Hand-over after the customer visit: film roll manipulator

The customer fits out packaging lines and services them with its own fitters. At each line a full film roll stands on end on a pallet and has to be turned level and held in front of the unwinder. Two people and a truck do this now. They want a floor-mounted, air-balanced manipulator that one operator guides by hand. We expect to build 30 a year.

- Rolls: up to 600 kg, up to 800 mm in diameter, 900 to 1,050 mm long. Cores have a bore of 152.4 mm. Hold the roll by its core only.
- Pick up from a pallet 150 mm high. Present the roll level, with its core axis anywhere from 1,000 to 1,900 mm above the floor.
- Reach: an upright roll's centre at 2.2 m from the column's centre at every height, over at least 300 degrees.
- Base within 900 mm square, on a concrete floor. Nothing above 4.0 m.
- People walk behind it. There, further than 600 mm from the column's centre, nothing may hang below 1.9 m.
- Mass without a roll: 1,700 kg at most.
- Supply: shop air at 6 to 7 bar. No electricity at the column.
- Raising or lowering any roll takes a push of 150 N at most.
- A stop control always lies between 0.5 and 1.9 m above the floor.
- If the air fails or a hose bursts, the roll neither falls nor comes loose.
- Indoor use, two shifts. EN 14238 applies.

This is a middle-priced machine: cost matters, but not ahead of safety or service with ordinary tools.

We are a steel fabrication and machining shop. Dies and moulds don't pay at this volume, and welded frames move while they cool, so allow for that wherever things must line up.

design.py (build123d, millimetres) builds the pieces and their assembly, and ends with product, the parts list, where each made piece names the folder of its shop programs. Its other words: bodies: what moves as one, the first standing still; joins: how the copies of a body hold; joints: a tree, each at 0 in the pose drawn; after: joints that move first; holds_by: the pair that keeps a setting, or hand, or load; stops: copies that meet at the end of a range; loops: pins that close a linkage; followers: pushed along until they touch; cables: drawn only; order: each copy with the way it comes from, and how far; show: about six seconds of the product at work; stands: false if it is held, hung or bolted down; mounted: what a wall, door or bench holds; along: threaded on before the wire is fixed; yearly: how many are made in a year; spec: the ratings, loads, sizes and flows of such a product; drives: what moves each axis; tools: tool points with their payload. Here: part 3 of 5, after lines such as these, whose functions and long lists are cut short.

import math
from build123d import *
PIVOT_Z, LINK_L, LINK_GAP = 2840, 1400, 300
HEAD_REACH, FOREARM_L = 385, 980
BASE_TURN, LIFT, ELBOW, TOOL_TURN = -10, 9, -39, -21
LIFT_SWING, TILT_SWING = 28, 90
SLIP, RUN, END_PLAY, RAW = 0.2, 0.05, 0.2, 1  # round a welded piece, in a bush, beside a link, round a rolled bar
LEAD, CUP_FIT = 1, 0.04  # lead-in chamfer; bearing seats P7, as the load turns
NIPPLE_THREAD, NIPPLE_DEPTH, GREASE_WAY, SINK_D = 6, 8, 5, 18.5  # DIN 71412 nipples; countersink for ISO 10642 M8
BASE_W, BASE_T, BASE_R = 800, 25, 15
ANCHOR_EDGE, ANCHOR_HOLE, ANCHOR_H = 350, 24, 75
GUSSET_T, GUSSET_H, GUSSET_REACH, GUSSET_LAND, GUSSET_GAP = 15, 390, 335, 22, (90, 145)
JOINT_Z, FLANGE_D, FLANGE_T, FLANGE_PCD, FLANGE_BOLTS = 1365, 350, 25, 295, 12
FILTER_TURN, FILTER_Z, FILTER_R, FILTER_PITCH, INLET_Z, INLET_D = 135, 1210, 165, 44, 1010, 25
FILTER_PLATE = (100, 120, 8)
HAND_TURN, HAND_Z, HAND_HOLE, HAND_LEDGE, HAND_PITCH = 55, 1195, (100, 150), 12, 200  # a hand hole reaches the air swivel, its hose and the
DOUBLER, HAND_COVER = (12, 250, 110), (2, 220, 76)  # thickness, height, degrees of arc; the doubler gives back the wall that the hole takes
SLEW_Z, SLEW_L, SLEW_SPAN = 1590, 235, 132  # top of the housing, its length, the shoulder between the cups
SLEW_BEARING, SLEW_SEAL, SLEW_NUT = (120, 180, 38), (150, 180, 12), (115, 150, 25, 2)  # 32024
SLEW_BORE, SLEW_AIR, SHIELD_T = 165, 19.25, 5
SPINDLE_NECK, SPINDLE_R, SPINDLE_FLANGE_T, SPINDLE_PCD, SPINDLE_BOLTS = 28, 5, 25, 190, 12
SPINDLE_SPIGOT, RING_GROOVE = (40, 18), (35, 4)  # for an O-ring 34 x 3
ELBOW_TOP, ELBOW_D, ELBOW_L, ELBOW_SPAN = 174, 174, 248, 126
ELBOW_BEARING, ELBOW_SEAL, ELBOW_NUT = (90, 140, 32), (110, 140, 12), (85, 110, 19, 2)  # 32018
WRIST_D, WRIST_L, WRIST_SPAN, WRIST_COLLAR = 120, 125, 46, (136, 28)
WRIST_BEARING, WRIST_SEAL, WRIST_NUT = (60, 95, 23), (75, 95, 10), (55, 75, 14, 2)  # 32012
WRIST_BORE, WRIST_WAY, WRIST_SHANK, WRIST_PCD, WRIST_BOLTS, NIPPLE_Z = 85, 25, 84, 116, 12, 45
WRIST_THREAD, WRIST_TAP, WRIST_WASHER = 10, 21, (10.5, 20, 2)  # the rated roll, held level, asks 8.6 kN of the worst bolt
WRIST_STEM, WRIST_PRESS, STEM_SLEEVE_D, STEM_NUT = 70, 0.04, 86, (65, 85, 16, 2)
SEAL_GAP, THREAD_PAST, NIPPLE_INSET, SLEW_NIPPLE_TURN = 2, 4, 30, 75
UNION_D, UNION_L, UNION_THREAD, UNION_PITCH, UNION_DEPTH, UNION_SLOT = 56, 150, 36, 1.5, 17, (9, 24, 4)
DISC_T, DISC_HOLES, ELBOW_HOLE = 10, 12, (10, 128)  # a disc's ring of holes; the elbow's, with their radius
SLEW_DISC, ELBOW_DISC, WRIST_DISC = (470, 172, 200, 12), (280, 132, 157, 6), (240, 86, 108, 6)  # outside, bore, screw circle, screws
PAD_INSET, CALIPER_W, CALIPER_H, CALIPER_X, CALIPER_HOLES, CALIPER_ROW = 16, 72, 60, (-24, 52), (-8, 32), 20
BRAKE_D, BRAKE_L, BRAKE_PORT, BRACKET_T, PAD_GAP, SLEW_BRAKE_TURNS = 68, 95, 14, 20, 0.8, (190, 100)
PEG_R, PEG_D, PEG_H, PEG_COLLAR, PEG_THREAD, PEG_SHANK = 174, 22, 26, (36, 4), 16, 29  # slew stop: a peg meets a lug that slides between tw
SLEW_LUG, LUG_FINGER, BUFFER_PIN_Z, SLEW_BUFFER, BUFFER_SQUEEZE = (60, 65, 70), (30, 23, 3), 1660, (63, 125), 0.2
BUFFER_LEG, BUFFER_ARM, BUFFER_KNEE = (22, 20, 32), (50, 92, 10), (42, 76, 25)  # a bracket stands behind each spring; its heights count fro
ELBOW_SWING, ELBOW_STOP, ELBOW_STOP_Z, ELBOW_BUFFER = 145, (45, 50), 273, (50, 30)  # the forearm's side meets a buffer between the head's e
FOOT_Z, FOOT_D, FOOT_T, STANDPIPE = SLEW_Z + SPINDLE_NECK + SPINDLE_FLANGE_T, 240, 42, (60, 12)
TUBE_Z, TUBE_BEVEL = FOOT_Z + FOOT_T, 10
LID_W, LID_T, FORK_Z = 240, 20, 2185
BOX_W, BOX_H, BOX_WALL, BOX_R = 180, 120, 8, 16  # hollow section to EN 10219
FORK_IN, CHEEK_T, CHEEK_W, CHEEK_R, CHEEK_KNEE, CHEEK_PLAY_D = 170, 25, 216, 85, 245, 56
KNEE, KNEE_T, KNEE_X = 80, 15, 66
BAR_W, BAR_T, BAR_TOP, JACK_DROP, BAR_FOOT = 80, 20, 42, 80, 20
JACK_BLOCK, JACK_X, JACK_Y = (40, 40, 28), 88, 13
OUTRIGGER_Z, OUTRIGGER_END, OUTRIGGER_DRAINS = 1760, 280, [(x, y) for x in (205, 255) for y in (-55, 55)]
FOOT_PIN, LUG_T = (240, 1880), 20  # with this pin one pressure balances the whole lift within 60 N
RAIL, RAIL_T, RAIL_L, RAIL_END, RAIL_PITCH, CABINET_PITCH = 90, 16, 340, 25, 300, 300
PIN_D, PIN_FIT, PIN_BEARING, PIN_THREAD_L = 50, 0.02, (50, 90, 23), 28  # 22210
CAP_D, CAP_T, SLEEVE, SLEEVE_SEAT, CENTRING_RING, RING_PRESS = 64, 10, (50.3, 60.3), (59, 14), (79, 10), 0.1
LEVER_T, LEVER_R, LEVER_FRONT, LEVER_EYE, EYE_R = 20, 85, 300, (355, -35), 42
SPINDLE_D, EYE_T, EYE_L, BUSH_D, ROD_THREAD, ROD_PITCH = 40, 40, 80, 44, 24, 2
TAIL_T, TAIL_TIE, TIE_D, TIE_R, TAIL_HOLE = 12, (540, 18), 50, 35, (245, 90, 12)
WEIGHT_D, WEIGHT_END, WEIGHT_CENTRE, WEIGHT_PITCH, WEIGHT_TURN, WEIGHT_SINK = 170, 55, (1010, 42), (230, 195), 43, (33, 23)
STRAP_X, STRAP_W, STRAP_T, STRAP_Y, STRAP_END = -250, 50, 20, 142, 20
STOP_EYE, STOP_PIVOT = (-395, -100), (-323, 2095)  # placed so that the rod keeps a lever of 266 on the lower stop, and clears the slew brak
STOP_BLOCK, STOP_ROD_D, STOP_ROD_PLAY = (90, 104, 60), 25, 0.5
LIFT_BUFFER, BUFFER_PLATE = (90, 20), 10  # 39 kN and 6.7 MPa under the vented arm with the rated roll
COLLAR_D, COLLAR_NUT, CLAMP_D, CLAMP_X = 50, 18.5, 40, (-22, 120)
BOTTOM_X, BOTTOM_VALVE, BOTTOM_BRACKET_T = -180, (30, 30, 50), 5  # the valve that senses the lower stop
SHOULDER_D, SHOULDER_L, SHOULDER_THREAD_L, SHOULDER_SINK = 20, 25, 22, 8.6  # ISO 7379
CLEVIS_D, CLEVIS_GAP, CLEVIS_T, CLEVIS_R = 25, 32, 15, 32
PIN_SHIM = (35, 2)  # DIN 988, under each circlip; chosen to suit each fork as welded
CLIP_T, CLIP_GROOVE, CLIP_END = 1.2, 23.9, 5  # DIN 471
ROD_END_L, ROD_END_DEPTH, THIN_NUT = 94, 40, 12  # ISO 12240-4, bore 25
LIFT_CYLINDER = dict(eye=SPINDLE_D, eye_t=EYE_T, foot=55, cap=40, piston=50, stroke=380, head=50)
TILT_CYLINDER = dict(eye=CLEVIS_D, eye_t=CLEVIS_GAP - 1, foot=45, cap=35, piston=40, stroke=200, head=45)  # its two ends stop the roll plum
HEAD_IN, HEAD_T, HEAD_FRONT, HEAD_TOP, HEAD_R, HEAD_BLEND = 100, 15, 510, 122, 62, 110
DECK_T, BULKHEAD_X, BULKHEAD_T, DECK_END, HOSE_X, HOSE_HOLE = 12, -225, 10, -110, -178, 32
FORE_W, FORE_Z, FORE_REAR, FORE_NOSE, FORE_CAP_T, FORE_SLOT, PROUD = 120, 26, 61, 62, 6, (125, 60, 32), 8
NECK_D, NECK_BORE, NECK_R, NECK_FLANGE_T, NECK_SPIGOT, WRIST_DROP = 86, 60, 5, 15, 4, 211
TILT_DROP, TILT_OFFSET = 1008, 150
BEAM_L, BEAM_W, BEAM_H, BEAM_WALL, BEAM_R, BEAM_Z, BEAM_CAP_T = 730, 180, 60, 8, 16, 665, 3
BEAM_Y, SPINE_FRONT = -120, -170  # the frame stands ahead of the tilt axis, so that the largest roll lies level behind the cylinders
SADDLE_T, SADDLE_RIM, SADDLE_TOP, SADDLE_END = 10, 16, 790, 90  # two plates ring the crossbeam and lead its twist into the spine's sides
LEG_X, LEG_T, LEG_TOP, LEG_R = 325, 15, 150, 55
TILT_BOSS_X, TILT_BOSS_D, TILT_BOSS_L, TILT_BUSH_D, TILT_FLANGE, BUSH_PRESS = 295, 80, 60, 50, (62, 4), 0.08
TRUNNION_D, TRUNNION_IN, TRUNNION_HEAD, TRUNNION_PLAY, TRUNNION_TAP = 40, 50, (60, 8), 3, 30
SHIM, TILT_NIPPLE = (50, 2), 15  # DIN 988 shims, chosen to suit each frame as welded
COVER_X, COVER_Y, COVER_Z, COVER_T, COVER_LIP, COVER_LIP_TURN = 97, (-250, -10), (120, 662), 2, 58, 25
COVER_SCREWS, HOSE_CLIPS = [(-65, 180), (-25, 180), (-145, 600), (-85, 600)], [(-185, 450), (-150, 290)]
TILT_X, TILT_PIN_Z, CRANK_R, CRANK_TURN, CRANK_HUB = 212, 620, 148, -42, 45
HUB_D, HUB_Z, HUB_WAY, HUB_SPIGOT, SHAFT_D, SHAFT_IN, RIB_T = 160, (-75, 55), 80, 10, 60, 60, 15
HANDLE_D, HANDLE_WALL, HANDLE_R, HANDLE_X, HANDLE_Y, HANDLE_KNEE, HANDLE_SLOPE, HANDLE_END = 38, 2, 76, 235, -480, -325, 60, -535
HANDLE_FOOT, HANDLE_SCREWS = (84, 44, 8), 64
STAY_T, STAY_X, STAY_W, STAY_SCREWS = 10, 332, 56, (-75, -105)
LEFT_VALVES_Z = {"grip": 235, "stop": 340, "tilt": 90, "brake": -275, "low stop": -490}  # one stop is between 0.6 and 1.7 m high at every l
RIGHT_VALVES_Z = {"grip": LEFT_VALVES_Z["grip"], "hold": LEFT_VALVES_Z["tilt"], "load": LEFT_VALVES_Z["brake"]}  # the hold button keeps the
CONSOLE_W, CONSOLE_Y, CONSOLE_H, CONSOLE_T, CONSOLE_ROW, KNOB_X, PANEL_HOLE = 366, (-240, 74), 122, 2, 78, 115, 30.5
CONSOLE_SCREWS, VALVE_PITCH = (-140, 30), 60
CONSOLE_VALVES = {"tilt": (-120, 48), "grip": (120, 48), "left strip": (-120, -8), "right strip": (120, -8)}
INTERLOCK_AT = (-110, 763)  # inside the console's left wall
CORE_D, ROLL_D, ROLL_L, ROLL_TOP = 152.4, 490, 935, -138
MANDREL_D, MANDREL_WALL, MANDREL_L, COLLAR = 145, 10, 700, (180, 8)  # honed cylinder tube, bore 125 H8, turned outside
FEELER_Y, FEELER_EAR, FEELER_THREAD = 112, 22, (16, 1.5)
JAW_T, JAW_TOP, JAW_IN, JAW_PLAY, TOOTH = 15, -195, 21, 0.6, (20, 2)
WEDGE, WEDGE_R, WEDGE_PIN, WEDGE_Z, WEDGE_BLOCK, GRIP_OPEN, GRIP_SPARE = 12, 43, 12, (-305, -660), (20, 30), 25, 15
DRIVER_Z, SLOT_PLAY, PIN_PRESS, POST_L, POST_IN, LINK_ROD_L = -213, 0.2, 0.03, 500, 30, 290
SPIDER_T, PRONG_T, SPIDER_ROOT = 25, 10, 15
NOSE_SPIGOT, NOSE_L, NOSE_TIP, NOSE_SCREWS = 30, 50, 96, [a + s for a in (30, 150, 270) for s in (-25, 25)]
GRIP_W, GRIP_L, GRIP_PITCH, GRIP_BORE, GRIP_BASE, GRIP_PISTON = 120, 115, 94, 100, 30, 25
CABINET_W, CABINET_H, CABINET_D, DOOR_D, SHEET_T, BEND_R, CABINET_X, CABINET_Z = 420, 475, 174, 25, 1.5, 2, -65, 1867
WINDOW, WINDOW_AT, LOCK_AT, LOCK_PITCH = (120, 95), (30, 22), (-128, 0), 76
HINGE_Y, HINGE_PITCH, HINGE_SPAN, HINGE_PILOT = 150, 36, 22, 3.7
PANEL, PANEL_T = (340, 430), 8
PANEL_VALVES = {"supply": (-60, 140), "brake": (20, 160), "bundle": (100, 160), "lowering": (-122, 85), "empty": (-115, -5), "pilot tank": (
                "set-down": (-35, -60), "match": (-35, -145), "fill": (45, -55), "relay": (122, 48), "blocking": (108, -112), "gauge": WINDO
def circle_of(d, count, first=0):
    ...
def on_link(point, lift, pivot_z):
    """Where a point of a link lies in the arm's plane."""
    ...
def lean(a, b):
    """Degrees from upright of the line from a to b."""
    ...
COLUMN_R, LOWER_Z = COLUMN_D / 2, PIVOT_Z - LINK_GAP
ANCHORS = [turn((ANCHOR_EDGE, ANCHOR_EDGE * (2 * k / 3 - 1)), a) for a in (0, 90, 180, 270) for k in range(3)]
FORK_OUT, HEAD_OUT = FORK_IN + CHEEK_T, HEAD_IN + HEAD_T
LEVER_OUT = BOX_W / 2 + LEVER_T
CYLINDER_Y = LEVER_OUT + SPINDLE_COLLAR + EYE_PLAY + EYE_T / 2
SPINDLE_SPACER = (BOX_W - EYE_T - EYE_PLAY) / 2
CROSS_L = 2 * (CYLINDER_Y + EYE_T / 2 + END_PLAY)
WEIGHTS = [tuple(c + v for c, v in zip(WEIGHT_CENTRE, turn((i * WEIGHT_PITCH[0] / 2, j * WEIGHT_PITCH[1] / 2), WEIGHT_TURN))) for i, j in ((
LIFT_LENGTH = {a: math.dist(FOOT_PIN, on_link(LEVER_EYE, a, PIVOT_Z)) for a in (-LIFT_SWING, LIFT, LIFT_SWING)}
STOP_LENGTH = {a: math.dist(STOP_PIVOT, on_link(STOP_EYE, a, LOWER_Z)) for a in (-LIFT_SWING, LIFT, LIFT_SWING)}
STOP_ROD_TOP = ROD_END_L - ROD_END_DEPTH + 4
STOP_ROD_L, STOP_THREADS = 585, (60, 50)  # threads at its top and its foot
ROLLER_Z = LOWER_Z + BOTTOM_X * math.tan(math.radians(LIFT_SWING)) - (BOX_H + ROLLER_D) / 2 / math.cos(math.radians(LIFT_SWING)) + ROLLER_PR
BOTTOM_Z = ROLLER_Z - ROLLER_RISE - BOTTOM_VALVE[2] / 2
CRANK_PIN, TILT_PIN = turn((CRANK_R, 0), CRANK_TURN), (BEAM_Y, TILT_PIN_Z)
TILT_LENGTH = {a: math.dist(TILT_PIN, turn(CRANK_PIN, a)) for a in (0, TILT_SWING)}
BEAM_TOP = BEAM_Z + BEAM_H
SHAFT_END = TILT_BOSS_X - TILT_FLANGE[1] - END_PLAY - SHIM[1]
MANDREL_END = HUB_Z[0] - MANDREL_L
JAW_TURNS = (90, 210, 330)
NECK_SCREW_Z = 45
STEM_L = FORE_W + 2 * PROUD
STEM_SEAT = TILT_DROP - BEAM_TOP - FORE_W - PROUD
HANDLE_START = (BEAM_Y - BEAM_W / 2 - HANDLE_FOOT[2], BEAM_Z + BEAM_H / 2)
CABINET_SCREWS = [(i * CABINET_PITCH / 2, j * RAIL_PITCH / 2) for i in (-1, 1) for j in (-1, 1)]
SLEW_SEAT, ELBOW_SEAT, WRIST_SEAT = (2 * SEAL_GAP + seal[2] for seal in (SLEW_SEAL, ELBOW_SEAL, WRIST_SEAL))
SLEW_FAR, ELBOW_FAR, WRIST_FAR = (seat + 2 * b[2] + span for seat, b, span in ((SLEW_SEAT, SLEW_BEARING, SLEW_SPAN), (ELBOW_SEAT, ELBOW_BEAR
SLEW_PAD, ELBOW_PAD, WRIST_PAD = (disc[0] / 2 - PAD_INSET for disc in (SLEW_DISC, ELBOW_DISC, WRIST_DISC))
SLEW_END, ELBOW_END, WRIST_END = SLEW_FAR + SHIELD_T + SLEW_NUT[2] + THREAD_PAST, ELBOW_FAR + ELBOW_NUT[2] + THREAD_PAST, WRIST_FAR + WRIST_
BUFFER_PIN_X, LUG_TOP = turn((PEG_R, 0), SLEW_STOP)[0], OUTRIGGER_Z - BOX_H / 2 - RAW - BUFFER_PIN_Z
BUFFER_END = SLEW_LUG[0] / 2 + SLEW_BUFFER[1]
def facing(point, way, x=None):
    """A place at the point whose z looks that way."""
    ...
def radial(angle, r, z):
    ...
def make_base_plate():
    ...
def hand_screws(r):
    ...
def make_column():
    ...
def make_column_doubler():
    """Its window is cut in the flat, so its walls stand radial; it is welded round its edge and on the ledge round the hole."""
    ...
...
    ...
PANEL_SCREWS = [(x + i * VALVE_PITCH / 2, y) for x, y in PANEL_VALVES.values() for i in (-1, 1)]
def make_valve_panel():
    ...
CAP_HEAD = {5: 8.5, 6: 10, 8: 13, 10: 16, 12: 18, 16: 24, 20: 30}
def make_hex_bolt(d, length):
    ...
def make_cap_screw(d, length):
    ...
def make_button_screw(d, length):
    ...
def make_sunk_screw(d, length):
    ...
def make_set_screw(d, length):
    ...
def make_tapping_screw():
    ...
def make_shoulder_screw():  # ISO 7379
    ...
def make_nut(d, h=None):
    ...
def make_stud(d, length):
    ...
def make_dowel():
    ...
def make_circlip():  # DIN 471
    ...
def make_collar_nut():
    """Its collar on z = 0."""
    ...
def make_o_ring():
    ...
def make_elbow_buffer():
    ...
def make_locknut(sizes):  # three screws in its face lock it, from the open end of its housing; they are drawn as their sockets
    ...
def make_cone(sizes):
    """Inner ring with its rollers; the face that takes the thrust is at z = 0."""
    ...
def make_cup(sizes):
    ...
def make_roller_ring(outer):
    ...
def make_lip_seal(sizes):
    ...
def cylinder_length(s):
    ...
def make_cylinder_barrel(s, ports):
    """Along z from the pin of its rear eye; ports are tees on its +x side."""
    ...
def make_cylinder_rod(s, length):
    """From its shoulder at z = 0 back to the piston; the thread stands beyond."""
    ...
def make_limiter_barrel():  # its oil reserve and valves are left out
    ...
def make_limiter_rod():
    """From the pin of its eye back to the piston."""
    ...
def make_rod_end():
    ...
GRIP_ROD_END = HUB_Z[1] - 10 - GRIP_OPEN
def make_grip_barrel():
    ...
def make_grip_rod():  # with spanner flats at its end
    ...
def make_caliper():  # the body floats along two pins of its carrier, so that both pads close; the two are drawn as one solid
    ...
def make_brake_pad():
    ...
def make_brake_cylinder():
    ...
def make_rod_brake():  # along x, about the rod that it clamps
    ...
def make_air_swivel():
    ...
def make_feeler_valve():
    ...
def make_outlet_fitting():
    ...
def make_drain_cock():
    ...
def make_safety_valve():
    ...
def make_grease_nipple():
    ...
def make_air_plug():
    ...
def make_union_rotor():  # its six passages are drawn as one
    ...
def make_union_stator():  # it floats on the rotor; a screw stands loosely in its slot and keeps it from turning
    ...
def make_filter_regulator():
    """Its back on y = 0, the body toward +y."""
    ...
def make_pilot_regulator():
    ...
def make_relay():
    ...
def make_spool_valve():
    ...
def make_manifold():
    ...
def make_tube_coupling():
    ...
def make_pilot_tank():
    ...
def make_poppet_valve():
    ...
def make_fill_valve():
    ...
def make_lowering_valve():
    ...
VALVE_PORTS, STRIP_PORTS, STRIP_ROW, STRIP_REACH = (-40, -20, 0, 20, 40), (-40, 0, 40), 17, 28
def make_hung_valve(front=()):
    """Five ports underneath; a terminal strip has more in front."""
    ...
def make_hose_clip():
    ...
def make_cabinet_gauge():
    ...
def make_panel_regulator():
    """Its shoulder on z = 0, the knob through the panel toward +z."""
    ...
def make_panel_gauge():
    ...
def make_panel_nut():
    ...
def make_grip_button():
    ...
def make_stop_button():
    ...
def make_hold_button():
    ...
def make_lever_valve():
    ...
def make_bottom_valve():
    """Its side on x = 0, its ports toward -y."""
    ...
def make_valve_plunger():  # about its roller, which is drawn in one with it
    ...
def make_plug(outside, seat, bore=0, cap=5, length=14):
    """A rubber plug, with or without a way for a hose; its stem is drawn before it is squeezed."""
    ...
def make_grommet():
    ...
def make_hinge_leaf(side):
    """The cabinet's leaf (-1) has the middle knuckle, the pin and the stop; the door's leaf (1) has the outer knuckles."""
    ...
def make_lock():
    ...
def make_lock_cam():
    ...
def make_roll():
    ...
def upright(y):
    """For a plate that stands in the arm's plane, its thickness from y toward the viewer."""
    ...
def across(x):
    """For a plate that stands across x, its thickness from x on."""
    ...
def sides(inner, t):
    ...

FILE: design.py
def outward(y, x=0, z=0):
    return [facing((x, i * y, z), (0, i, 0), (1, 0, 0)) for i in (-1, 1)]


def sideways(x, y=0, z=0, way=1):
    return [facing((i * x, y, z), (i * way, 0, 0), (0, 1, 0)) for i in (-1, 1)]


def in_plane(point):
    return Pos(point[0], 0, point[1])


FLIP, ALONG_Y = Rot(180, 0, 0), Rot(-90, 0, 0)
WORLD, BASE, SLEW = Location(), Rot(0, 0, BASE_TURN), Pos(0, 0, SLEW_Z)
FILTER = BASE * Rot(0, 0, FILTER_TURN) * Pos(0, 0, FILTER_Z)
HAND = BASE * Rot(0, 0, HAND_TURN)
UPPER, LOWER = (Pos(0, 0, z) * Rot(0, LIFT, 0) for z in (PIVOT_Z, LOWER_Z))
HEAD = in_plane(on_link((-LINK_L, 0), LIFT, LOWER_Z))
ELBOW_SEATS = HEAD * Pos(-HEAD_REACH, 0, ELBOW_TOP)
FORE = ELBOW_SEATS * Rot(0, 0, ELBOW)
WRIST = FORE * Pos(-FOREARM_L, 0, FORE_Z - WRIST_DROP)
SWIVEL = Pos(WRIST.position) * Rot(0, 0, TOOL_TURN)
TOOL = SWIVEL * Pos(0, -TILT_OFFSET, -TILT_DROP)
LIFTER = in_plane(FOOT_PIN) * Rot(0, lean(FOOT_PIN, on_link(LEVER_EYE, LIFT, PIVOT_Z)), 0)

STOP = in_plane(STOP_PIVOT) * Rot(0, lean(STOP_PIVOT, on_link(STOP_EYE, LIFT, LOWER_Z)), 0)
STOP_TOP = STOP * Pos(0, 0, STOP_LENGTH[LIFT])
BOTTOM = Pos(BOTTOM_X, -BOTTOM_VALVE[0] / 2, BOTTOM_Z) * Rot(0, 0, 90)
ROLLER = BOTTOM * Pos(BOTTOM_VALVE[0] / 2, 0, ROLLER_Z - BOTTOM_Z)
TILTERS = [TOOL * Pos(i * TILT_X, *TILT_PIN) * Rot(-lean(TILT_PIN, CRANK_PIN), 0, 0) * Rot(0, 0, 90) for i in (-1, 1)]
CABINET = Pos(CABINET_X, 0, CABINET_Z) * upright(-COLUMN_R - RAIL)
DOOR_FACE = CABINET * Pos(0, 0, CABINET_D + 1 + DOOR_D)
CONSOLE_FACE = TOOL * Pos(0, 0, CONSOLE_TOP - CONSOLE_ROW) * upright(CONSOLE_Y[0])
SLEW_CALIPERS = [SLEW * Rot(0, 0, a) * Pos(SLEW_PAD, 0, DISC_T / 2) for a in SLEW_BRAKE_TURNS]
CALIPERS = [SLEW_CALIPERS[0], FORE * Pos(ELBOW_PAD, 0, DISC_T / 2), SWIVEL * Rot(0, 0, -90) * Pos(WRIST_PAD, 0, -DISC_T / 2), SLEW_CALIPERS[1]]
FOOT, TURRET_TUBE, SLEW_STOP_PIN, PEG = Pos(0, 0, FOOT_Z), Pos(0, 0, TUBE_Z), Pos(BUFFER_PIN_X, 0, BUFFER_PIN_Z), BASE * SLEW * Pos(-PEG_R, 0)
STOP_BAR = HEAD * Pos(STOP_BAR_X - HEAD_REACH, 0, ELBOW_STOP_Z)
TILT_BOSSES = [TOOL * s for s in sideways(TILT_BOSS_X)]
NIPPLES = [*(WRIST * s for s in WRIST_NIPPLES), *(BASE * SLEW * s for s in SLEW_NIPPLES), *(ELBOW_SEATS * s for s in ELBOW_NIPPLES), *(boss * TILT_GREASE for boss in TILT_BOSSES)]
ROOT_PINS, HEAD_PINS = [Pos(0, 0, PIVOT_Z), Pos(0, 0, LOWER_Z)], [HEAD * Pos(0, 0, LINK_GAP), HEAD]
PIVOTS = [(ROOT_PINS[0], FORK_IN), (HEAD_PINS[0], HEAD_IN), (ROOT_PINS[1], FORK_IN), (HEAD_PINS[1], HEAD_IN)]
SPINDLES = [UPPER * in_plane(LEVER_EYE), in_plane(FOOT_PIN)]
CLEVIS_OUT = CLEVIS_GAP / 2 + CLEVIS_T
CLEVISES = [LOWER * outward(CLEVIS_OUT, *STOP_EYE)[0], *(TOOL * s for pin in (TILT_PIN, CRANK_PIN) for s in sideways(TILT_X - CLEVIS_OUT, *pin, way=-1))]
CAP_SEATS = [pin * s for pin in ROOT_PINS for s in outward(FORK_OUT + BAR_T)] + [pin * s for pin in HEAD_PINS for s in outward(HEAD_OUT)] + [pin * s for pin in SPINDLES for s in outward(CROSS_L / 2)]
JACKS = [(i, j) for j in (-1, 1) for i in (-1, 1)]
JACK_Z, JACK_L = LOWER_Z - JACK_DROP, 90
LEFT_VALVES = {name: TOOL * Pos(HANDLE_D / 2 - HANDLE_X, HANDLE_Y, z) for name, z in LEFT_VALVES_Z.items()}
RIGHT_VALVES = {name: TOOL * Pos(HANDLE_X - HANDLE_D / 2, HANDLE_Y, z) * Rot(0, 180, 0) for name, z in RIGHT_VALVES_Z.items()}
HUNG = {name: TOOL * Pos(*q, CONSOLE_TOP - CONSOLE_T) * FLIP for name, q in CONSOLE_VALVES.items()}
INTERLOCK = TOOL * sideways(CONSOLE_W / 2 - CONSOLE_T, *INTERLOCK_AT, way=-1)[0]
CLIPS = [TOOL * sideways(COVER_X, *q, way=-1)[j] for j in (0, 1) for q in HOSE_CLIPS]
BUTTON_SEAT = math.sqrt((HANDLE_D / 2 - HANDLE_WALL) ** 2 - (CAP_HEAD[5] / 2) ** 2) - HANDLE_D / 2
HINGES = [CABINET * facing((CABINET_W / 2, i * HINGE_Y, CABINET_D + 0.5), (1, 0, 0), (0, 0, 1)) for i in (-1, 1)]
GROMMETS = [CABINET * place for place in HOSE_WAYS]
VALVES = {name: CABINET * Pos(*at, SHEET_T + PANEL_T) for name, at in PANEL_VALVES.items()}
LIFT_PORT, TILT_PORTS = cylinder_length(LIFT_CYLINDER) - 35, (TILT_CYLINDER["foot"] + 35, cylinder_length(TILT_CYLINDER) - 35)
LOWER_COLLAR = STOP_LENGTH[LIFT_SWING] + STOP_BLOCK[2] / 2 + LIFT_BUFFER[1] + BUFFER_PLATE
SPIDERS = (WEDGE_Z[1], WEDGE_Z[0], DRIVER_Z)
UNION_LOCK = WRIST * radial(90, NECK_D / 2, WRIST_L + NECK_SCREW_Z)
AIR_PLUG = facing((-900, 380, 9.5), (-3, -1, 0), (-1, 3, 0))

if __name__ == "__main__":
    def copies_at(piece, places):
        return [place * piece for place in places]

    def round_about(frame, d, count, z, first=0, way=Location()):
        return [frame * Pos(*q, z) * way for q in circle_of(d, count, first)]

    slew_bearings = [SLEW * Pos(0, 0, -SLEW_SEAT) * FLIP, SLEW * Pos(0, 0, -SLEW_FAR)]
    elbow_bearings = [ELBOW_SEATS * Pos(0, 0, -ELBOW_SEAT) * FLIP, ELBOW_SEATS * Pos(0, 0, -ELBOW_FAR)]
    wrist_bearings = [WRIST * Pos(0, 0, WRIST_SEAT), WRIST * Pos(0, 0, WRIST_FAR) * FLIP]
    pin_bearings = [pin * s for pin, fork in PIVOTS for s in outward(boss_shoulder(fork))]
    lifters = [LIFTER * Pos(0, i * CYLINDER_Y, 0) for i in (-1, 1)]
    lift_rod = make_cylinder_rod(LIFT_CYLINDER, LIFT_LENGTH[LIFT_SWING] - EYE_L - LIFT_CYLINDER["foot"] - LIFT_CYLINDER["cap"] - 20)
    tilt_rod = make_cylinder_rod(TILT_CYLINDER, TILT_LENGTH[TILT_SWING] - ROD_END_L - TILT_CYLINDER["foot"] - TILT_CYLINDER["cap"] - RUN)
    eyes = [place * Pos(0, 0, LIFT_LENGTH[LIFT]) * upright(EYE_T / 2) for place in lifters]
    panel_items = [CONSOLE_FACE * Pos(i * KNOB_X, 0) for i in (-1, 1)]

    assembly = Compound(children=[
        BASE * make_base_plate(),  # Base plate-1
        HAND * Pos(0, 0, BASE_T) * make_column(),  # Column-1
        HAND * Pos(0, 0, HAND_Z) * make_column_doubler(),  # Column doubler-1
        HAND * Pos(0, 0, HAND_Z) * make_hand_hole_cover(),  # Hand hole cover-1
        *copies_at(make_button_screw(6, 12), [HAND * Pos(0, 0, HAND_Z) * s for s in hand_screws(COLUMN_R + DOUBLER[0] + HAND_COVER[0])]),  # Hand hole screw
        *copies_at(make_gusset(), [BASE * Rot(0, 0, a) * Pos(COLUMN_R, 0, BASE_T) * upright(GUSSET_T / 2) for a in (45, 135, 225, 315)]),  # Gusset
        BASE * Pos(0, 0, JOINT_Z) * make_mounting_flange(),  # Mounting flange-1
        BASE * Pos(0, 0, JOINT_Z - FLANGE_T) * make_column_flange(),  # Column flange-1
        FILTER * upright(FILTER_PLATE[2] / 2) * make_filter_bracket(),  # Filter bracket-1
        FILTER * Pos(FILTER_R, -FILTER_PLATE[2] / 2, 0) * Rot(0, 0, 180) * make_filter_regulator(),  # Filter regulator-1
        *copies_at(make_cap_screw(8, 20), [FILTER * outward(FILTER_PLATE[2] / 2, FILTER_R + i * FILTER_PITCH / 2)[1] for i in (-1, 1)]),  # Filter screw
        BASE * radial(FILTER_TURN, COLUMN_R, INLET_Z) * FLIP * make_plug(INLET_D + 8, INLET_D, 16.5, 3),  # Column grommet-1
        AIR_PLUG * make_air_plug(),  # Air plug-1
        *copies_at(make_stud(20, ANCHOR_H), [BASE * Pos(*q, ANCHOR_H) for q in ANCHORS]),  # Anchor stud
        *copies_at(sleeve(21, 37, 3, 0), [BASE * Pos(*q, BASE_T) for q in ANCHORS]),  # Anchor washer
        *copies_at(make_nut(20), [BASE * Pos(*q, BASE_T + 3) for q in ANCHORS]),  # Anchor nut
        *copies_at(make_hex_bolt(20, 80), round_about(BASE, FLANGE_PCD, FLANGE_BOLTS, JOINT_Z + FLANGE_T)),  # Flange bolt
        *copies_at(make_nut(20), round_about(BASE, FLANGE_PCD, FLANGE_BOLTS, JOINT_Z - FLANGE_T, 0, FLIP)),  # Flange nut
        BASE * SLEW * make_slew_housing(),  # Slew housing-1
        *copies_at(make_cup(SLEW_BEARING), slew_bearings),  # Slew bearing cup
        *copies_at(make_cone(SLEW_BEARING), slew_bearings),  # Slew bearing cone
        SLEW * Pos(0, 0, -SEAL_GAP) * FLIP * make_lip_seal(SLEW_SEAL),  # Slew seal-1
        BASE * SLEW * make_slew_disc(),  # Slew brake disc-1
        *copies_at(make_sunk_screw(8, 25), round_about(BASE * SLEW, *SLEW_DISC[2:], DISC_T - (SINK_D - 2.24 * 8) / 2)),  # Slew disc screw
        *copies_at(make_cap_screw(8, 25), round_about(ELBOW_SEATS, *ELBOW_DISC[2:], DISC_T)),  # Disc screw
        PEG * Pos(0, 0, DISC_T) * make_stop_peg(),  # Stop peg-1
        PEG * FLIP * make_nut(PEG_THREAD),  # Peg nut-1
        SLEW * make_slew_spindle(),  # Slew spindle-1
        FOOT * Pos(0, 0, SPINDLE_SPIGOT[1] / 2 - 0.5) * make_o_ring(),  # Spindle O-ring-1
        *copies_at(make_hex_bolt(16, 50), round_about(SLEW, SPINDLE_PCD, SPINDLE_BOLTS, SPINDLE_NECK, 0, FLIP)),  # Spindle bolt
        SLEW * Pos(0, 0, -SLEW_FAR) * FLIP * make_grease_shield(),  # Grease shield-1
        SLEW * Pos(0, 0, -SLEW_FAR - SHIELD_T) * FLIP * make_locknut(SLEW_NUT),  # Slew locknut-1
        SLEW * Pos(0, 0, -SLEW_END) * FLIP * make_air_swivel(),  # Air swivel-1
        FOOT * make_turret_foot(),  # Turret foot-1
        TURRET_TUBE * make_reservoir_tube(),  # Reservoir tube-1
        Pos(0, 0, FORK_Z - LID_T) * make_reservoir_lid(),  # Reservoir lid-1
        TURRET_TUBE * PORTS[0] * PORT_SEAT * make_outlet_fitting(),  # Outlet fitting-1
        FOOT * DRAIN * PORT_SEAT * make_drain_cock(),  # Drain cock-1
        TURRET_TUBE * PORTS[1] * PORT_SEAT * make_safety_valve(),  # Safety valve-1
        Pos(0, 0, FORK_Z + BOX_H / 2) * upright(0) * make_fork_beam(),  # Fork beam-1
        *copies_at(make_fork_cheek(), [ROOT_PINS[0] * s for s in sides(FORK_IN, CHEEK_T)]),  # Fork cheek
        *copies_at(make_fork_knee(), [Rot(0, 0, a) * Pos(0, -FORK_IN, FORK_Z + BOX_H) * across(i * KNEE_X - KNEE_T / 2) for a in (0, 180) for i in (-1, 1)]),  # Fork knee
        *copies_at(make_jack_block(), [s for j in (0, 1) for i in (-1, 1) for s in [outward(FORK_OUT, i * JACK_X, JACK_Z)[j]]]),  # Jack block
        *copies_at(make_hex_bolt(16, JACK_L), [facing((i * (BAR_W / 2 + JACK_L), j * (FORK_OUT + JACK_Y), JACK_Z), (i, 0, 0), (0, 0, 1)) for i, j in JACKS]),  # Jack screw
        *copies_at(make_nut(16, 8), [facing((i * (JACK_X + JACK_BLOCK[0] / 2), j * (FORK_OUT + JACK_Y), JACK_Z), (i, 0, 0), (0, 0, 1)) for i, j in JACKS]),  # Jack nut
        *copies_at(make_levelling_bar(), [ROOT_PINS[0] * s for s in sides(FORK_OUT, BAR_T)]),  # Levelling bar
        Pos(0, 0, OUTRIGGER_Z) * make_outrigger(),  # Outrigger-1
        *copies_at(make_cylinder_lug(), [SPINDLES[1] * s for s in sides(BOX_W / 2, LUG_T)]),  # Cylinder lug
        *copies_at(make_buffer_bracket(), [SLEW_STOP_PIN * Rot(0, 0, a) * Pos(0, BUFFER_END) * across(-SLEW_LUG[1] / 2) for a in (180, 0)]),  # Buffer bracket
        SLEW_STOP_PIN * make_stop_lug(),  # Slew stop lug-1
        *copies_at(sleeve(CLEVIS_D, SLEW_BUFFER[0], SLEW_BUFFER[1] + 2 * BUFFER_SQUEEZE, 0), [SLEW_STOP_PIN * s for s in outward(SLEW_LUG[0] / 2 - BUFFER_SQUEEZE)]),  # Slew buffer
        SLEW_STOP_PIN * ALONG_Y * make_buffer_pin(),  # Buffer pin-1
        *copies_at(make_stop_arm(), [in_plane(STOP_PIVOT) * s for s in sides(STOP_BLOCK[1] / 2 + 1, CLEVIS_T)]),  # Stop arm
        Pos(BOTTOM_X, 0, BOTTOM_Z) * upright(-BOTTOM_VALVE[0] / 2) * make_valve_bracket(),  # Valve bracket-1
        BOTTOM * make_bottom_valve(),  # Bottom valve-1
        ROLLER * make_valve_plunger(),  # Bottom valve plunger-1
        *copies_at(make_button_screw(5, 10), [BOTTOM * facing((-BOTTOM_BRACKET_T, 0, z), (-1, 0, 0)) for z in valve_screws([0])]),  # Bottom valve screw, thread lock
        *copies_at(make_cabinet_rail(), [CABINET * Pos(0, 0, -RAIL) * upright((j * RAIL_PITCH + RAIL_T) / 2) for j in (-1, 1)]),  # Cabinet rail
        *copies_at(make_slew_brake_bracket(), [place * upright(-CALIPER_W / 2) for place in SLEW_CALIPERS]),  # Slew brake bracket
        CALIPERS[1] * upright(-CALIPER_W / 2) * make_elbow_brake_bracket(),  # Elbow brake bracket-1
        CALIPERS[2] * upright(-CALIPER_W / 2) * make_wrist_brake_bracket(),  # Wrist brake bracket-1
        *copies_at(make_caliper(), CALIPERS),  # Brake caliper
        *copies_at(make_brake_pad(), [place * way * Pos(0, 0, DISC_T / 2 + PAD_GAP) for place in CALIPERS for way in (WORLD, FLIP)]),  # Brake pad
        *copies_at(make_brake_cylinder(), [place * Pos(0, 0, CALIPER_H / 2) for place in CALIPERS]),  # Brake cylinder
        *copies_at(make_cap_screw(8, 30), [place * outward(CALIPER_W / 2 + BRACKET_T, x, row * CALIPER_ROW)[0] for place, row in zip(CALIPERS, (1, 1, -1, 1)) for x in CALIPER_HOLES]),  # Caliper screw
        *copies_at(make_link_tube(), [link * Pos(-LINK_L / 2, 0) for link in (UPPER, LOWER)]),  # Link tube
        *copies_at(make_root_boss(), [pin * ALONG_Y for pin in ROOT_PINS]),  # Root boss
        *copies_at(make_head_boss(), [pin * ALONG_Y for pin in HEAD_PINS]),  # Head boss
        *copies_at(make_roller_ring(True), pin_bearings),  # Pin bearing outer ring
        *copies_at(make_roller_ring(False), pin_bearings),  # Pin bearing inner ring
        *copies_at(make_pin_spacer(), [place * Pos(0, 0, PIN_BEARING[2]) for place in pin_bearings]),  # Pin spacer
        *copies_at(make_root_sleeve(), [pin * ALONG_Y for pin in ROOT_PINS]),  # Root sleeve
        *copies_at(make_head_sleeve(), [pin * ALONG_Y for pin in HEAD_PINS]),  # Head sleeve
        *copies_at(make_centring_ring(), [place * Pos(0, 0, -SLEEVE_SEAT[1]) for place in pin_bearings]),  # Centring ring
        *copies_at(make_root_pin(), [pin * Pos(0, 0.2 - FORK_OUT - BAR_T) * ALONG_Y for pin in ROOT_PINS]),  # Root pin
        *copies_at(make_head_pin(), [pin * Pos(0, 0.2 - HEAD_OUT) * ALONG_Y for pin in HEAD_PINS]),  # Head pin
        *copies_at(make_pin_cap(), CAP_SEATS[:4]),  # Root pin cap
        *copies_at(make_pin_cap(), CAP_SEATS[4:8]),  # Head pin cap
        *copies_at(make_pin_cap(), CAP_SEATS[8:]),  # Spindle cap
        *copies_at(make_sunk_screw(12, 30), [place * Pos(0, 0, CAP_T) for place in CAP_SEATS]),  # Cap screw
        *copies_at(make_lever_plate(), [UPPER * s for s in sides(BOX_W / 2, LEVER_T)]),  # Lever plate
        *copies_at(make_tail_plate(), [UPPER * s for s in sides(LEVER_OUT, TAIL_T)]),  # Tail plate
        UPPER * Pos(STRAP_X, 0, BOX_H / 2) * make_tail_lug(),  # Tail lug-1
        UPPER * Pos(STRAP_X, 0, -BOX_H / 2 - STRAP_T) * make_tail_strap(),  # Tail strap-1
        *copies_at(make_hex_bolt(16, BOX_H + 2 * STRAP_T), [UPPER * Pos(STRAP_X, i * STRAP_Y, BOX_H / 2 + STRAP_T) for i in (-1, 1)]),  # Strap bolt
        UPPER * in_plane(TAIL_TIE) * Pos(0, -LEVER_OUT) * ALONG_Y * make_tail_tie(),  # Tail tie-1
        *copies_at(make_cap_screw(20, 50), [UPPER * s for s in outward(LEVER_OUT + TAIL_T, *TAIL_TIE)]),  # Tie screw, thread lock
        *copies_at(make_counterweight(), [UPPER * in_plane(q) * Pos(0, -LEVER_OUT) * ALONG_Y for q in WEIGHTS]),  # Counterweight
        *copies_at(make_end_weight(), [UPPER * outward(LEVER_OUT + TAIL_T, *q)[j] for j in (0, 1) for q in WEIGHTS]),  # End weight
        *copies_at(make_cap_screw(20, 80), [UPPER * outward(LEVER_OUT + TAIL_T + WEIGHT_END - WEIGHT_SINK[1], *q)[j] for j in (0, 1) for q in WEIGHTS]),  # Weight screw
        *copies_at(make_cross_spindle(), [pin * Pos(0, -CROSS_L / 2) * ALONG_Y for pin in SPINDLES]),  # Cross spindle
        *copies_at(make_set_screw(8, 20), [pin * Pos(0, i * (BOX_W + LEVER_T) / 2) * way * Pos(0, 0, (SPINDLE_D - RUN) / 2 + 20) for pin, way in zip(SPINDLES, (Rot(0, 90, 0), WORLD)) for i in (-1, 1)]),  # Spindle set screw
        *copies_at(make_cylinder_barrel(LIFT_CYLINDER, [LIFT_PORT]), lifters),  # Lift cylinder barrel
        *copies_at(lift_rod, [place * Pos(0, 0, LIFT_LENGTH[LIFT] - EYE_L) for place in lifters]),  # Lift cylinder rod
        LIFTER * make_limiter_barrel(),  # Speed limiter barrel-1
        LIFTER * Pos(0, 0, LIFT_LENGTH[LIFT]) * make_limiter_rod(),  # Speed limiter rod-1
        *copies_at(make_spindle_spacer(), [pin * s for pin in SPINDLES for s in outward(BOX_W / 2 - SPINDLE_SPACER)]),  # Spindle spacer
        *copies_at(make_spindle_collar(), [pin * s for pin in SPINDLES for s in outward(LEVER_OUT)]),  # Spindle collar
        *copies_at(make_rod_eye(), eyes),  # Rod eye
        *copies_at(sleeve(SPINDLE_D, BUSH_D, EYE_T), eyes),  # Eye bush
        *copies_at(make_stop_rod_lug(), [LOWER * in_plane(STOP_EYE) * s for s in sides(CLEVIS_GAP / 2, CLEVIS_T)]),  # Stop rod lug
        *copies_at(make_clevis_pin(), CLEVISES),  # Clevis pin
        *copies_at(make_circlip(), [place * Pos(0, 0, -CLEVIS_GRIP - CLIP_T - RUN) for place in CLEVISES] + [SLEW_STOP_PIN * s for s in outward(BUFFER_GRIP + RUN)]),  # Circlip
        *copies_at(sleeve(CLEVIS_D, *PIN_SHIM, 0), [place * Pos(0, 0, -2 * CLEVIS_OUT) * FLIP for place in CLEVISES] + [SLEW_STOP_PIN * s for s in outward(BUFFER_END + BUFFER_LEG[0])]),  # Pin shim
        *copies_at(make_rod_end(), [STOP_TOP, *(place * Pos(0, 0, TILT_LENGTH[0]) for place in TILTERS)]),  # Rod end
        STOP_TOP * Pos(0, 0, -STOP_ROD_TOP - STOP_ROD_L) * make_stop_rod(),  # Stop rod-1
        *copies_at(make_collar_nut(), [STOP_TOP * Pos(0, 0, -ROD_END_L - COLLAR_NUT), STOP_TOP * Pos(0, 0, -LOWER_COLLAR) * FLIP]),  # Stop collar
        STOP_TOP * Pos(0, 0, -LOWER_COLLAR - COLLAR_NUT) * FLIP * make_nut(ROD_THREAD, THIN_NUT),  # Stop nut-1
        STOP * make_stop_block(),  # Stop block-1
        *copies_at(sleeve(STOP_ROD_D + 2, *LIFT_BUFFER), [STOP * way * Pos(0, 0, STOP_BLOCK[2] / 2) for way in (WORLD, FLIP)]),  # Lift buffer
        *copies_at(sleeve(STOP_ROD_D + 2, LIFT_BUFFER[0], BUFFER_PLATE), [STOP * way * Pos(0, 0, STOP_BLOCK[2] / 2 + LIFT_BUFFER[1]) for way in (WORLD, FLIP)]),  # Lift buffer plate
        *copies_at(make_shoulder_screw(), [STOP * s for s in outward(STOP_BLOCK[1] / 2 - SHOULDER_SINK + SHOULDER_L)]),  # Shoulder screw
        STOP * make_rod_brake(),  # Lift brake-1
        *copies_at(make_head_side(), [HEAD * s for s in sides(HEAD_IN, HEAD_T)]),  # Head side
        HEAD * Pos(0, 0, HEAD_TOP - DECK_T) * make_head_roof(),  # Head roof-1
        HEAD * Pos(0, 0, -HEAD_R) * make_head_floor(),  # Head floor-1

        HEAD * Pos(0, 0, (HEAD_TOP - HEAD_R) / 2) * across(BULKHEAD_X) * make_head_bulkhead(),  # Head bulkhead-1
        STOP_BAR * make_elbow_stop(),  # Elbow stop-1
        *copies_at(make_elbow_buffer(), [STOP_BAR * s for s in BUFFER_SEATS]),  # Elbow buffer
        ELBOW_SEATS * make_elbow_housing(),  # Elbow housing-1
        *copies_at(make_cup(ELBOW_BEARING), elbow_bearings),  # Elbow bearing cup
        *copies_at(make_cone(ELBOW_BEARING), elbow_bearings),  # Elbow bearing cone
        ELBOW_SEATS * Pos(0, 0, -SEAL_GAP) * FLIP * make_lip_seal(ELBOW_SEAL),  # Elbow seal-1
        ELBOW_SEATS * Pos(0, 0, -ELBOW_L) * sleeve(26, ELBOW_BEARING[1] + 0.3, 8, LEAD),  # Elbow end cap-1
        ELBOW_SEATS * make_elbow_disc(),  # Elbow brake disc-1
        FORE * make_elbow_spindle(),  # Elbow spindle-1
        FORE * Pos(0, 0, -ELBOW_FAR) * FLIP * make_locknut(ELBOW_NUT),  # Elbow locknut-1
        FORE * Pos(0, 0, FORE_Z + FORE_W / 2) * make_forearm_hub(),  # Forearm hub-1
        FORE * Pos(0, 0, FORE_Z + FORE_W / 2) * make_forearm_tube(),  # Forearm tube-1
        FORE * Pos(0, 0, FORE_Z + FORE_W / 2) * across(-FOREARM_L - FORE_NOSE - FORE_CAP_T) * make_tube_cap(),  # Forearm cap-1
        WRIST * Pos(0, 0, WRIST_L) * make_wrist_neck(),  # Wrist neck-1
        FORE * Pos(-FOREARM_L, 0, FORE_Z + FORE_W + PROUD) * FLIP * make_plug(NECK_BORE + 10, NECK_BORE, 22, 3),  # Neck grommet-1
        *copies_at(sleeve(*WRIST_WASHER, 0), round_about(WRIST, WRIST_PCD, WRIST_BOLTS, WRIST_L + NECK_FLANGE_T, 180 / WRIST_BOLTS)),  # Wrist washer
        *copies_at(make_hex_bolt(WRIST_THREAD, 35), round_about(WRIST, WRIST_PCD, WRIST_BOLTS, WRIST_L + NECK_FLANGE_T + WRIST_WASHER[2], 180 / WRIST_BOLTS)),  # Wrist bolt
        WRIST * make_wrist_body(),  # Wrist body-1
        *copies_at(make_grease_nipple(), NIPPLES),  # Grease nipple
        *copies_at(make_cup(WRIST_BEARING), wrist_bearings),  # Wrist bearing cup
        *copies_at(make_cone(WRIST_BEARING), wrist_bearings),  # Wrist bearing cone
        WRIST * Pos(0, 0, SEAL_GAP) * make_lip_seal(WRIST_SEAL),  # Wrist seal-1
        WRIST * Pos(0, 0, -DISC_T) * make_wrist_disc(),  # Wrist brake disc-1
        *copies_at(make_cap_screw(6, 20), round_about(WRIST, *WRIST_DISC[2:], -DISC_T, 0, FLIP)),  # Wrist disc screw
        SWIVEL * make_wrist_shaft(),  # Wrist shaft-1
        SWIVEL * Pos(0, 0, WRIST_FAR) * make_locknut(WRIST_NUT),  # Wrist locknut-1
        SWIVEL * Pos(0, 0, -STEM_SEAT - STEM_L) * make_stem_sleeve(),  # Stem sleeve-1
        SWIVEL * Pos(0, 0, -STEM_SEAT - STEM_L) * FLIP * make_locknut(STEM_NUT),  # Stem locknut-1
        SWIVEL * Pos(0, 0, WRIST_END) * make_union_rotor(),  # Rotary union rotor-1
        WRIST * Pos(0, 0, WRIST_END) * make_union_stator(),  # Rotary union stator-1
        UNION_LOCK * Pos(0, 0, (UNION_D - NECK_D) / 2 - UNION_SLOT[2] + LEAD + 25) * make_set_screw(8, 25),  # Union set screw-1
        UNION_LOCK * make_nut(8),  # Union lock nut-1
        TOOL * Pos(0, 0, BEAM_TOP + FORE_W / 2) * make_spine(),  # Spine-1
        *copies_at(make_tube_cap(), [TOOL * Pos(0, 0, BEAM_TOP + FORE_W / 2) * upright(y) for y in (SPINE_FRONT, TILT_OFFSET + FORE_NOSE + FORE_CAP_T)]),  # Spine cap
        TOOL * Pos(0, BEAM_Y, BEAM_Z + BEAM_H / 2) * make_crossbeam(),  # Crossbeam-1
        *copies_at(make_saddle(), [TOOL * across(x) for x in (-FORE_W / 2 - SADDLE_T, FORE_W / 2)]),  # Saddle
        *copies_at(make_beam_diaphragm(), [TOOL * s for s in sideways(LEG_X + (LEG_T - SADDLE_T) / 2, BEAM_Y, BEAM_Z + (BEAM_H - RAW) / 2)]),  # Beam diaphragm
        *copies_at(make_beam_cap(), [TOOL * s for s in sideways(BEAM_L / 2, BEAM_Y, BEAM_Z + BEAM_H / 2)]),  # Beam cap
        *copies_at(make_leg(), [TOOL * across(x) for x in (-LEG_X - LEG_T, LEG_X)]),  # Leg
        *copies_at(make_tilt_boss(), TILT_BOSSES),  # Tilt boss
        *copies_at(make_tilt_bush(), TILT_BOSSES),  # Tilt bush
        *copies_at(make_stay_ledge(), [TOOL * Pos(i * STAY_X, 0, -STAY_T / 2) for i in (-1, 1)]),  # Stay ledge
        *copies_at(make_tilt_lug(), [TOOL * Pos(0, *TILT_PIN) * across(i * TILT_X + x) for i in (-1, 1) for x in (-CLEVIS_OUT, CLEVIS_GAP / 2)]),  # Tilt lug
        *copies_at(make_cylinder_barrel(TILT_CYLINDER, TILT_PORTS), TILTERS),  # Tilt cylinder barrel
        *copies_at(tilt_rod, [place * Pos(0, 0, TILT_LENGTH[0] - ROD_END_L) for place in TILTERS]),  # Tilt cylinder rod
        TOOL * facing((-COVER_X - COVER_W / 2, COVER_Y[0], sum(COVER_Z) / 2), (0, 1, 0), (-1, 0, 0)) * make_left_cover(),  # Left cover-1
        TOOL * facing((COVER_X + COVER_W / 2, COVER_Y[0], sum(COVER_Z) / 2), (0, 1, 0), (-1, 0, 0)) * make_right_cover(),  # Right cover-1
        *copies_at(make_button_screw(6, 12), [TOOL * sideways(COVER_X + COVER_W, *q)[j] for j in (0, 1) for q in COVER_SCREWS]),  # Cover screw
        *copies_at(make_hose_clip(), [place * FLIP * Pos(0, 0, COVER_T) for place in CLIPS]),  # Hose clip
        *copies_at(make_button_screw(5, 10), CLIPS),  # Clip screw
        TOOL * Pos(0, sum(CONSOLE_Y) / 2, CONSOLE_TOP) * FLIP * make_console(),  # Console-1
        *copies_at(make_button_screw(6, 12), [TOOL * Pos(0, y, CONSOLE_TOP) for y in CONSOLE_SCREWS]),  # Console screw, thread lock
        *copies_at(make_panel_regulator(), [place * Pos(0, 0, -CONSOLE_T) for place in panel_items]),  # Console regulator
        CONSOLE_FACE * make_panel_gauge(),  # Console gauge-1
        *copies_at(make_panel_nut(), [*panel_items, CONSOLE_FACE * Pos(0, 0, -CONSOLE_T) * FLIP]),  # Panel nut
        HUNG["tilt"] * make_hung_valve(),  # Tilt valve-1
        HUNG["grip"] * make_hung_valve(),  # Grip valve-1
        *copies_at(make_hung_valve(STRIP_PORTS), [HUNG["left strip"], HUNG["right strip"]]),  # Terminal strip
        INTERLOCK * make_hung_valve(),  # Interlock block-1
        *copies_at(make_button_screw(5, 10), [place * Pos(i * VALVE_PITCH / 2, 0, -CONSOLE_T) * FLIP for place in [*HUNG.values(), INTERLOCK] for i in (-1, 1)]),  # Console valve screw, thread lock
        TOOL * Pos(-HANDLE_X, 0) * make_left_handle(),  # Left handle-1
        TOOL * Pos(HANDLE_X, 0) * make_right_handle(),  # Right handle-1
        *copies_at(make_handle_foot(), [TOOL * Pos(i * HANDLE_X, 0, HANDLE_START[1]) * upright(BEAM_Y - BEAM_W / 2) for i in (-1, 1)]),  # Handle foot
        *copies_at(make_handle_stay(), [TOOL * Pos(0, 0, -STAY_T / 2) * Rot(0, 180, 0), TOOL * Pos(0, 0, -1.5 * STAY_T)]),  # Handle stay
        *copies_at(make_cap_screw(8, 20), [TOOL * Pos(i * HANDLE_X + j * HANDLE_SCREWS / 2, 0, HANDLE_START[1]) * upright(HANDLE_START[0]) for i in (-1, 1) for j in (-1, 1)]),  # Handle screw
        *copies_at(make_cap_screw(8, 20), [TOOL * Pos(i * STAY_X, y, -1.5 * STAY_T) * FLIP for i in (-1, 1) for y in STAY_SCREWS]),  # Stay screw
        *copies_at(make_plug(HANDLE_D, HANDLE_D - 2 * HANDLE_WALL), [TOOL * Pos(i * HANDLE_X, HANDLE_Y, HANDLE_END) for i in (-1, 1)]),  # Handle plug
        *copies_at(make_grip_button(), [LEFT_VALVES["grip"], RIGHT_VALVES["grip"]]),  # Grip button
        *copies_at(make_stop_button(), [LEFT_VALVES["stop"], LEFT_VALVES["low stop"]]),  # Stop button
        LEFT_VALVES["tilt"] * make_lever_valve(),  # Lever valve-1
        LEFT_VALVES["brake"] * make_lever_valve(),  # Brake lever valve-1
        RIGHT_VALVES["load"] * make_lever_valve(),  # Load lever valve-1
        RIGHT_VALVES["hold"] * make_hold_button(),  # Hold button-1
        *copies_at(make_cap_screw(5, 12), [place * facing((BUTTON_SEAT, 0, z), (-1, 0, 0)) for place in [*LEFT_VALVES.values(), *RIGHT_VALVES.values()] for z in valve_screws([0])]),  # Button screw, thread lock
        TOOL * make_yoke_hub(),  # Yoke hub-1
        *copies_at(make_yoke_shaft(), [TOOL * s for s in sideways(SHAFT_IN)]),  # Yoke shaft
        *copies_at(make_yoke_rib(), [TOOL * Rot(0, 0, a) * upright(RIB_T / 2) for a in (180, 0)]),  # Yoke rib
        *copies_at(make_crank(), [TOOL * Rot(CRANK_TURN, 0, 0) * across(i * TILT_X + x) for i in (-1, 1) for x in (-CLEVIS_OUT, CLEVIS_GAP / 2)]),  # Crank
        *copies_at(sleeve(TRUNNION_D, *SHIM, 0), [TOOL * s for s in sideways(SHAFT_END)]),  # Yoke shim
        *copies_at(make_trunnion(), [TOOL * s for s in sideways(SHAFT_END - TRUNNION_IN)]),  # Trunnion
        *copies_at(make_cap_screw(12, 140), [TOOL * s for s in sideways(SHAFT_END - TRUNNION_IN + TRUNNION_L + TRUNNION_HEAD[1] - 13)]),  # Trunnion screw
        TOOL * Pos(0, 0, MANDREL_END) * make_mandrel_tube(),  # Mandrel tube-1
        TOOL * Pos(0, 0, ROLL_TOP) * make_mandrel_collar(),  # Mandrel collar-1
        TOOL * Pos(0, FEELER_Y, ROLL_TOP + COLLAR[1]) * make_feeler_valve(),  # Roll feeler-1
        TOOL * Pos(0, 0, MANDREL_END) * make_mandrel_nose(),  # Mandrel nose-1
        *copies_at(make_sunk_screw(8, 25), [TOOL * radial(a, MANDREL_D / 2 - (SINK_D - 2.24 * 8) / 2, MANDREL_END + NOSE_SPIGOT / 2) for a in NOSE_SCREWS]),  # Nose screw
        TOOL * Pos(0, 0, HUB_Z[1]) * make_grip_barrel(),  # Grip cylinder barrel-1
        TOOL * Pos(0, 0, GRIP_ROD_END) * make_grip_rod(),  # Grip cylinder rod-1
        *copies_at(make_cap_screw(10, 130), [TOOL * Pos(*q, HUB_Z[1] + GRIP_L) for q in GRIP_SCREWS]),  # Grip cylinder screw
        TOOL * Pos(0, 0, GRIP_ROD_END + 25) * make_stud(16, LINK_ROD_L),  # Driver rod-1
        TOOL * Pos(0, 0, MANDREL_END + NOSE_SPIGOT - POST_IN + POST_L) * make_stud(16, POST_L),  # Wedge post-1
        *copies_at(make_spider(), [TOOL * Pos(0, 0, z - SPIDER_T / 2) for z in SPIDERS]),  # Spider
        *copies_at(make_nut(16), [TOOL * Pos(0, 0, MANDREL_END + NOSE_SPIGOT), *(TOOL * Pos(0, 0, z) * way * Pos(0, 0, SPIDER_T / 2) for z in SPIDERS for way in (FLIP, WORLD)), TOOL * Pos(0, 0, GRIP_ROD_END) * FLIP]),  # Wedge nut
        *copies_at(make_dowel(), [TOOL * Rot(0, 0, a) * Pos(WEDGE_R, 0, z) * upright(17.5) for z in SPIDERS for a in JAW_TURNS]),  # Wedge pin
        *copies_at(make_wedge_block(), [TOOL * Rot(0, 0, a) * Pos(WEDGE_R, 0, z) * Rot(0, -WEDGE, 0) * upright(0) for a in JAW_TURNS for z in WEDGE_Z]),  # Wedge block
        *copies_at(make_jaw(), [TOOL * Rot(0, 0, a) * upright(JAW_T / 2) for a in JAW_TURNS]),  # Jaw
        TOOL * Pos(0, 0, ROLL_TOP - ROLL_L) * make_roll(),  # Film roll-1
        CABINET * make_cabinet(),  # Cabinet-1
        CABINET * Pos(SHEET_T - CABINET_W / 2 + 18, LOCK_AT[1], CABINET_D - 12) * make_lock_keeper(),  # Lock keeper-1
        CABINET * Pos(0, 0, SHEET_T) * make_valve_panel(),  # Valve panel-1
        *copies_at(make_cap_screw(8, 20), [CABINET * Pos(*q, SHEET_T + PANEL_T) for q in CABINET_SCREWS]),  # Cabinet screw
        VALVES["blocking"] * make_spool_valve(),  # Blocking valve-1
        VALVES["selector"] * make_poppet_valve(),  # Selector valve-1
        VALVES["empty"] * make_pilot_regulator(),  # Pilot regulator-1
        VALVES["pilot tank"] * make_pilot_tank(),  # Pilot tank-1
        VALVES["set-down"] * make_poppet_valve(),  # Set-down valve-1
        VALVES["match"] * make_poppet_valve(),  # Match valve-1
        VALVES["fill"] * make_fill_valve(),  # Fill valve-1
        VALVES["lowering"] * make_lowering_valve(),  # Lowering valve-1
        *copies_at(make_manifold(), [VALVES["supply"], VALVES["brake"]]),  # Manifold
        VALVES["tap"] * make_manifold(),  # Tap manifold-1
        VALVES["bundle"] * make_tube_coupling(),  # Bundle coupling-1
        VALVES["relay"] * make_relay(),  # Balancing relay-1
        VALVES["gauge"] * make_cabinet_gauge(),  # Cabinet gauge-1
        *copies_at(make_cap_screw(5, 12), [CABINET * Pos(*q, SHEET_T + PANEL_T + 5) for q in PANEL_SCREWS]),  # Valve screw
        *copies_at(make_grommet(), GROMMETS),  # Grommet
        DOOR_FACE * FLIP * make_door(),  # Cabinet door-1
        DOOR_FACE * Pos(*WINDOW_AT, -SHEET_T) * FLIP * make_window(),  # Window-1
        DOOR_FACE * Pos(*LOCK_AT) * make_lock(),  # Door lock-1
        DOOR_FACE * Pos(*LOCK_AT, -0.1) * make_lock_cam(),  # Door lock cam-1
        *copies_at(make_button_screw(5, 10), [DOOR_FACE * Pos(LOCK_AT[0], LOCK_AT[1] + i * LOCK_PITCH / 2, -SHEET_T) * FLIP for i in (-1, 1)]),  # Lock screw
        *copies_at(make_hinge_leaf(-1), HINGES),  # Cabinet hinge leaf
        *copies_at(make_hinge_leaf(1), HINGES),  # Door hinge leaf
        *copies_at(make_tapping_screw(), [place * Pos(i * HINGE_SPAN / 2, j * HINGE_PITCH / 2, 2) for place in HINGES for i in (-1, 1) for j in (-1, 1)]),  # Hinge screw
    ])


# ======== Product
YELLOW, RED, ZINC, BLACKENED, BRIGHT = "#e2dc2c paint", "#b81d27 paint", "zinc steel", "blackened steel", "steel"
S355, S235, C45, CRMO, DC01 = "structural steel S355", "mild steel S235", "steel C45", "alloy steel 42CrMo4", "steel DC01"
X, Y, Z, NX, NY, NZ = (1, 0, 0), (0, 1, 0), (0, 0, 1), (-1, 0, 0), (0, -1, 0), (0, 0, -1)


def n(name, *numbers):
    """Copies of a piece, by their numbers."""
    return [f"{name}-{k}" for k in numbers or (1,)]


def first(name, count, start=1):
    return n(name, *range(start, start + count))


def one(*names):
    return [f"{name}-1" for name in names]


def at(frame, point=(0, 0, 0)):
    return [round(v, 3) for v in (frame * Pos(*point)).position]


def way(frame, vector):
    return [round(v, 6) for v in ((frame * Pos(*vector)).position - frame.position).normalized()]


def made(material, finish, *names):
    return {name: {"folder": name.lower().replace(" ", "_"), "material": material, "finish": finish} for name in names}


def standard(size, *names, finish=ZINC):
    return {name: {"bought": size, "finish": finish} for name in names}


def unit(sold_as, finish, grams, material="steel", threads=(), **more):
    return {"bought": sold_as, "finish": finish, "material": material, "grams": grams, **({"threads": list(threads)} if threads else {}), **more}


def thread(male, d, pitch, start, end):
    return {"male": male, "d": d, "pitch": pitch, "from": list(start), "to": list(end)}


def stud(d, pitch, length):
    return [thread(True, d, pitch, (0, 0, 0), (0, 0, -length))]


def bearing(name, sold_as, grams, rings=("cup", "cone")):
    return {f"{name} {ring}": unit(sold_as, BRIGHT, g) for ring, g in zip(rings, grams)}


def locknut(sold_as, sizes, grams):
    return unit(sold_as, BLACKENED, grams, threads=[thread(False, sizes[0], sizes[3], (0, 0, 0), (0, 0, sizes[2]))])


def put(copies, frame=WORLD, source=None, travel=0):
    return {"put": copies, **({"from": way(frame, source), "travel": travel} if source else {})}


def pair(copies, frame, axis, travel):
    """The first half of the copies comes from the axis's minus side, the rest from its plus side."""
    half = len(copies) // 2
    return [put(copies[:half], frame, [-v for v in axis], travel), put(copies[half:], frame, axis, travel)]


def from_the_side(name, frame, count, start, rise):
    """A circle of bolts under an overhang: each is brought in from outside, then along its axis."""
    return [{"put": n(name, k + 1), "path": [[0, 0, rise], [round(200 * v, 2) for v in way(frame, (*q, 0))]]} for k, q in enumerate(circle_of(2, count, start))]


def group(name, *steps):
    return {"group": name, "steps": list(steps)}


def joined(how, copies, *others):
    return [[a, b, how] for a in copies for b in others]


def paired(how, copies, others):
    return [[a, b, how] for a, b in zip(copies, others)]


def hinge(name, on, moves, frame, axis, span=None, point=(0, 0, 0)):
    return {"name": name, "type": "hinge", "on": on, "moves": moves, "at": at(frame, point), "axis": way(frame, axis), **({"range": [round(v, 2) for v in span]} if span else {})}


def slide(name, on, moves, frame, axis, span, point=(0, 0, 0)):
    return {**hinge(name, on, moves, frame, axis, span, point), "type": "slide"}


def hose(d, *runs, finish="black rubber"):
    """Each run: a body, its frame, and points with their directions."""
    return {"d": d, "finish": finish, "through": [[body, at(frame, p), way(frame, v)] for body, frame, *points in runs for p, v in zip(points[::2], points[1::2])]}


def caliper(k):
    return n("Brake caliper", k) + n("Brake pad", 2 * k - 1, 2 * k) + n("Brake cylinder", k)


def fit_caliper(k):
    return [put(caliper(k), CALIPERS[k - 1], X, 150), put(n("Caliper screw", 2 * k - 1, 2 * k), CALIPERS[k - 1], NY, 60)]


def taper(joint, k):
    return n(f"{joint} bearing cup", k) + n(f"{joint} bearing cone", k)
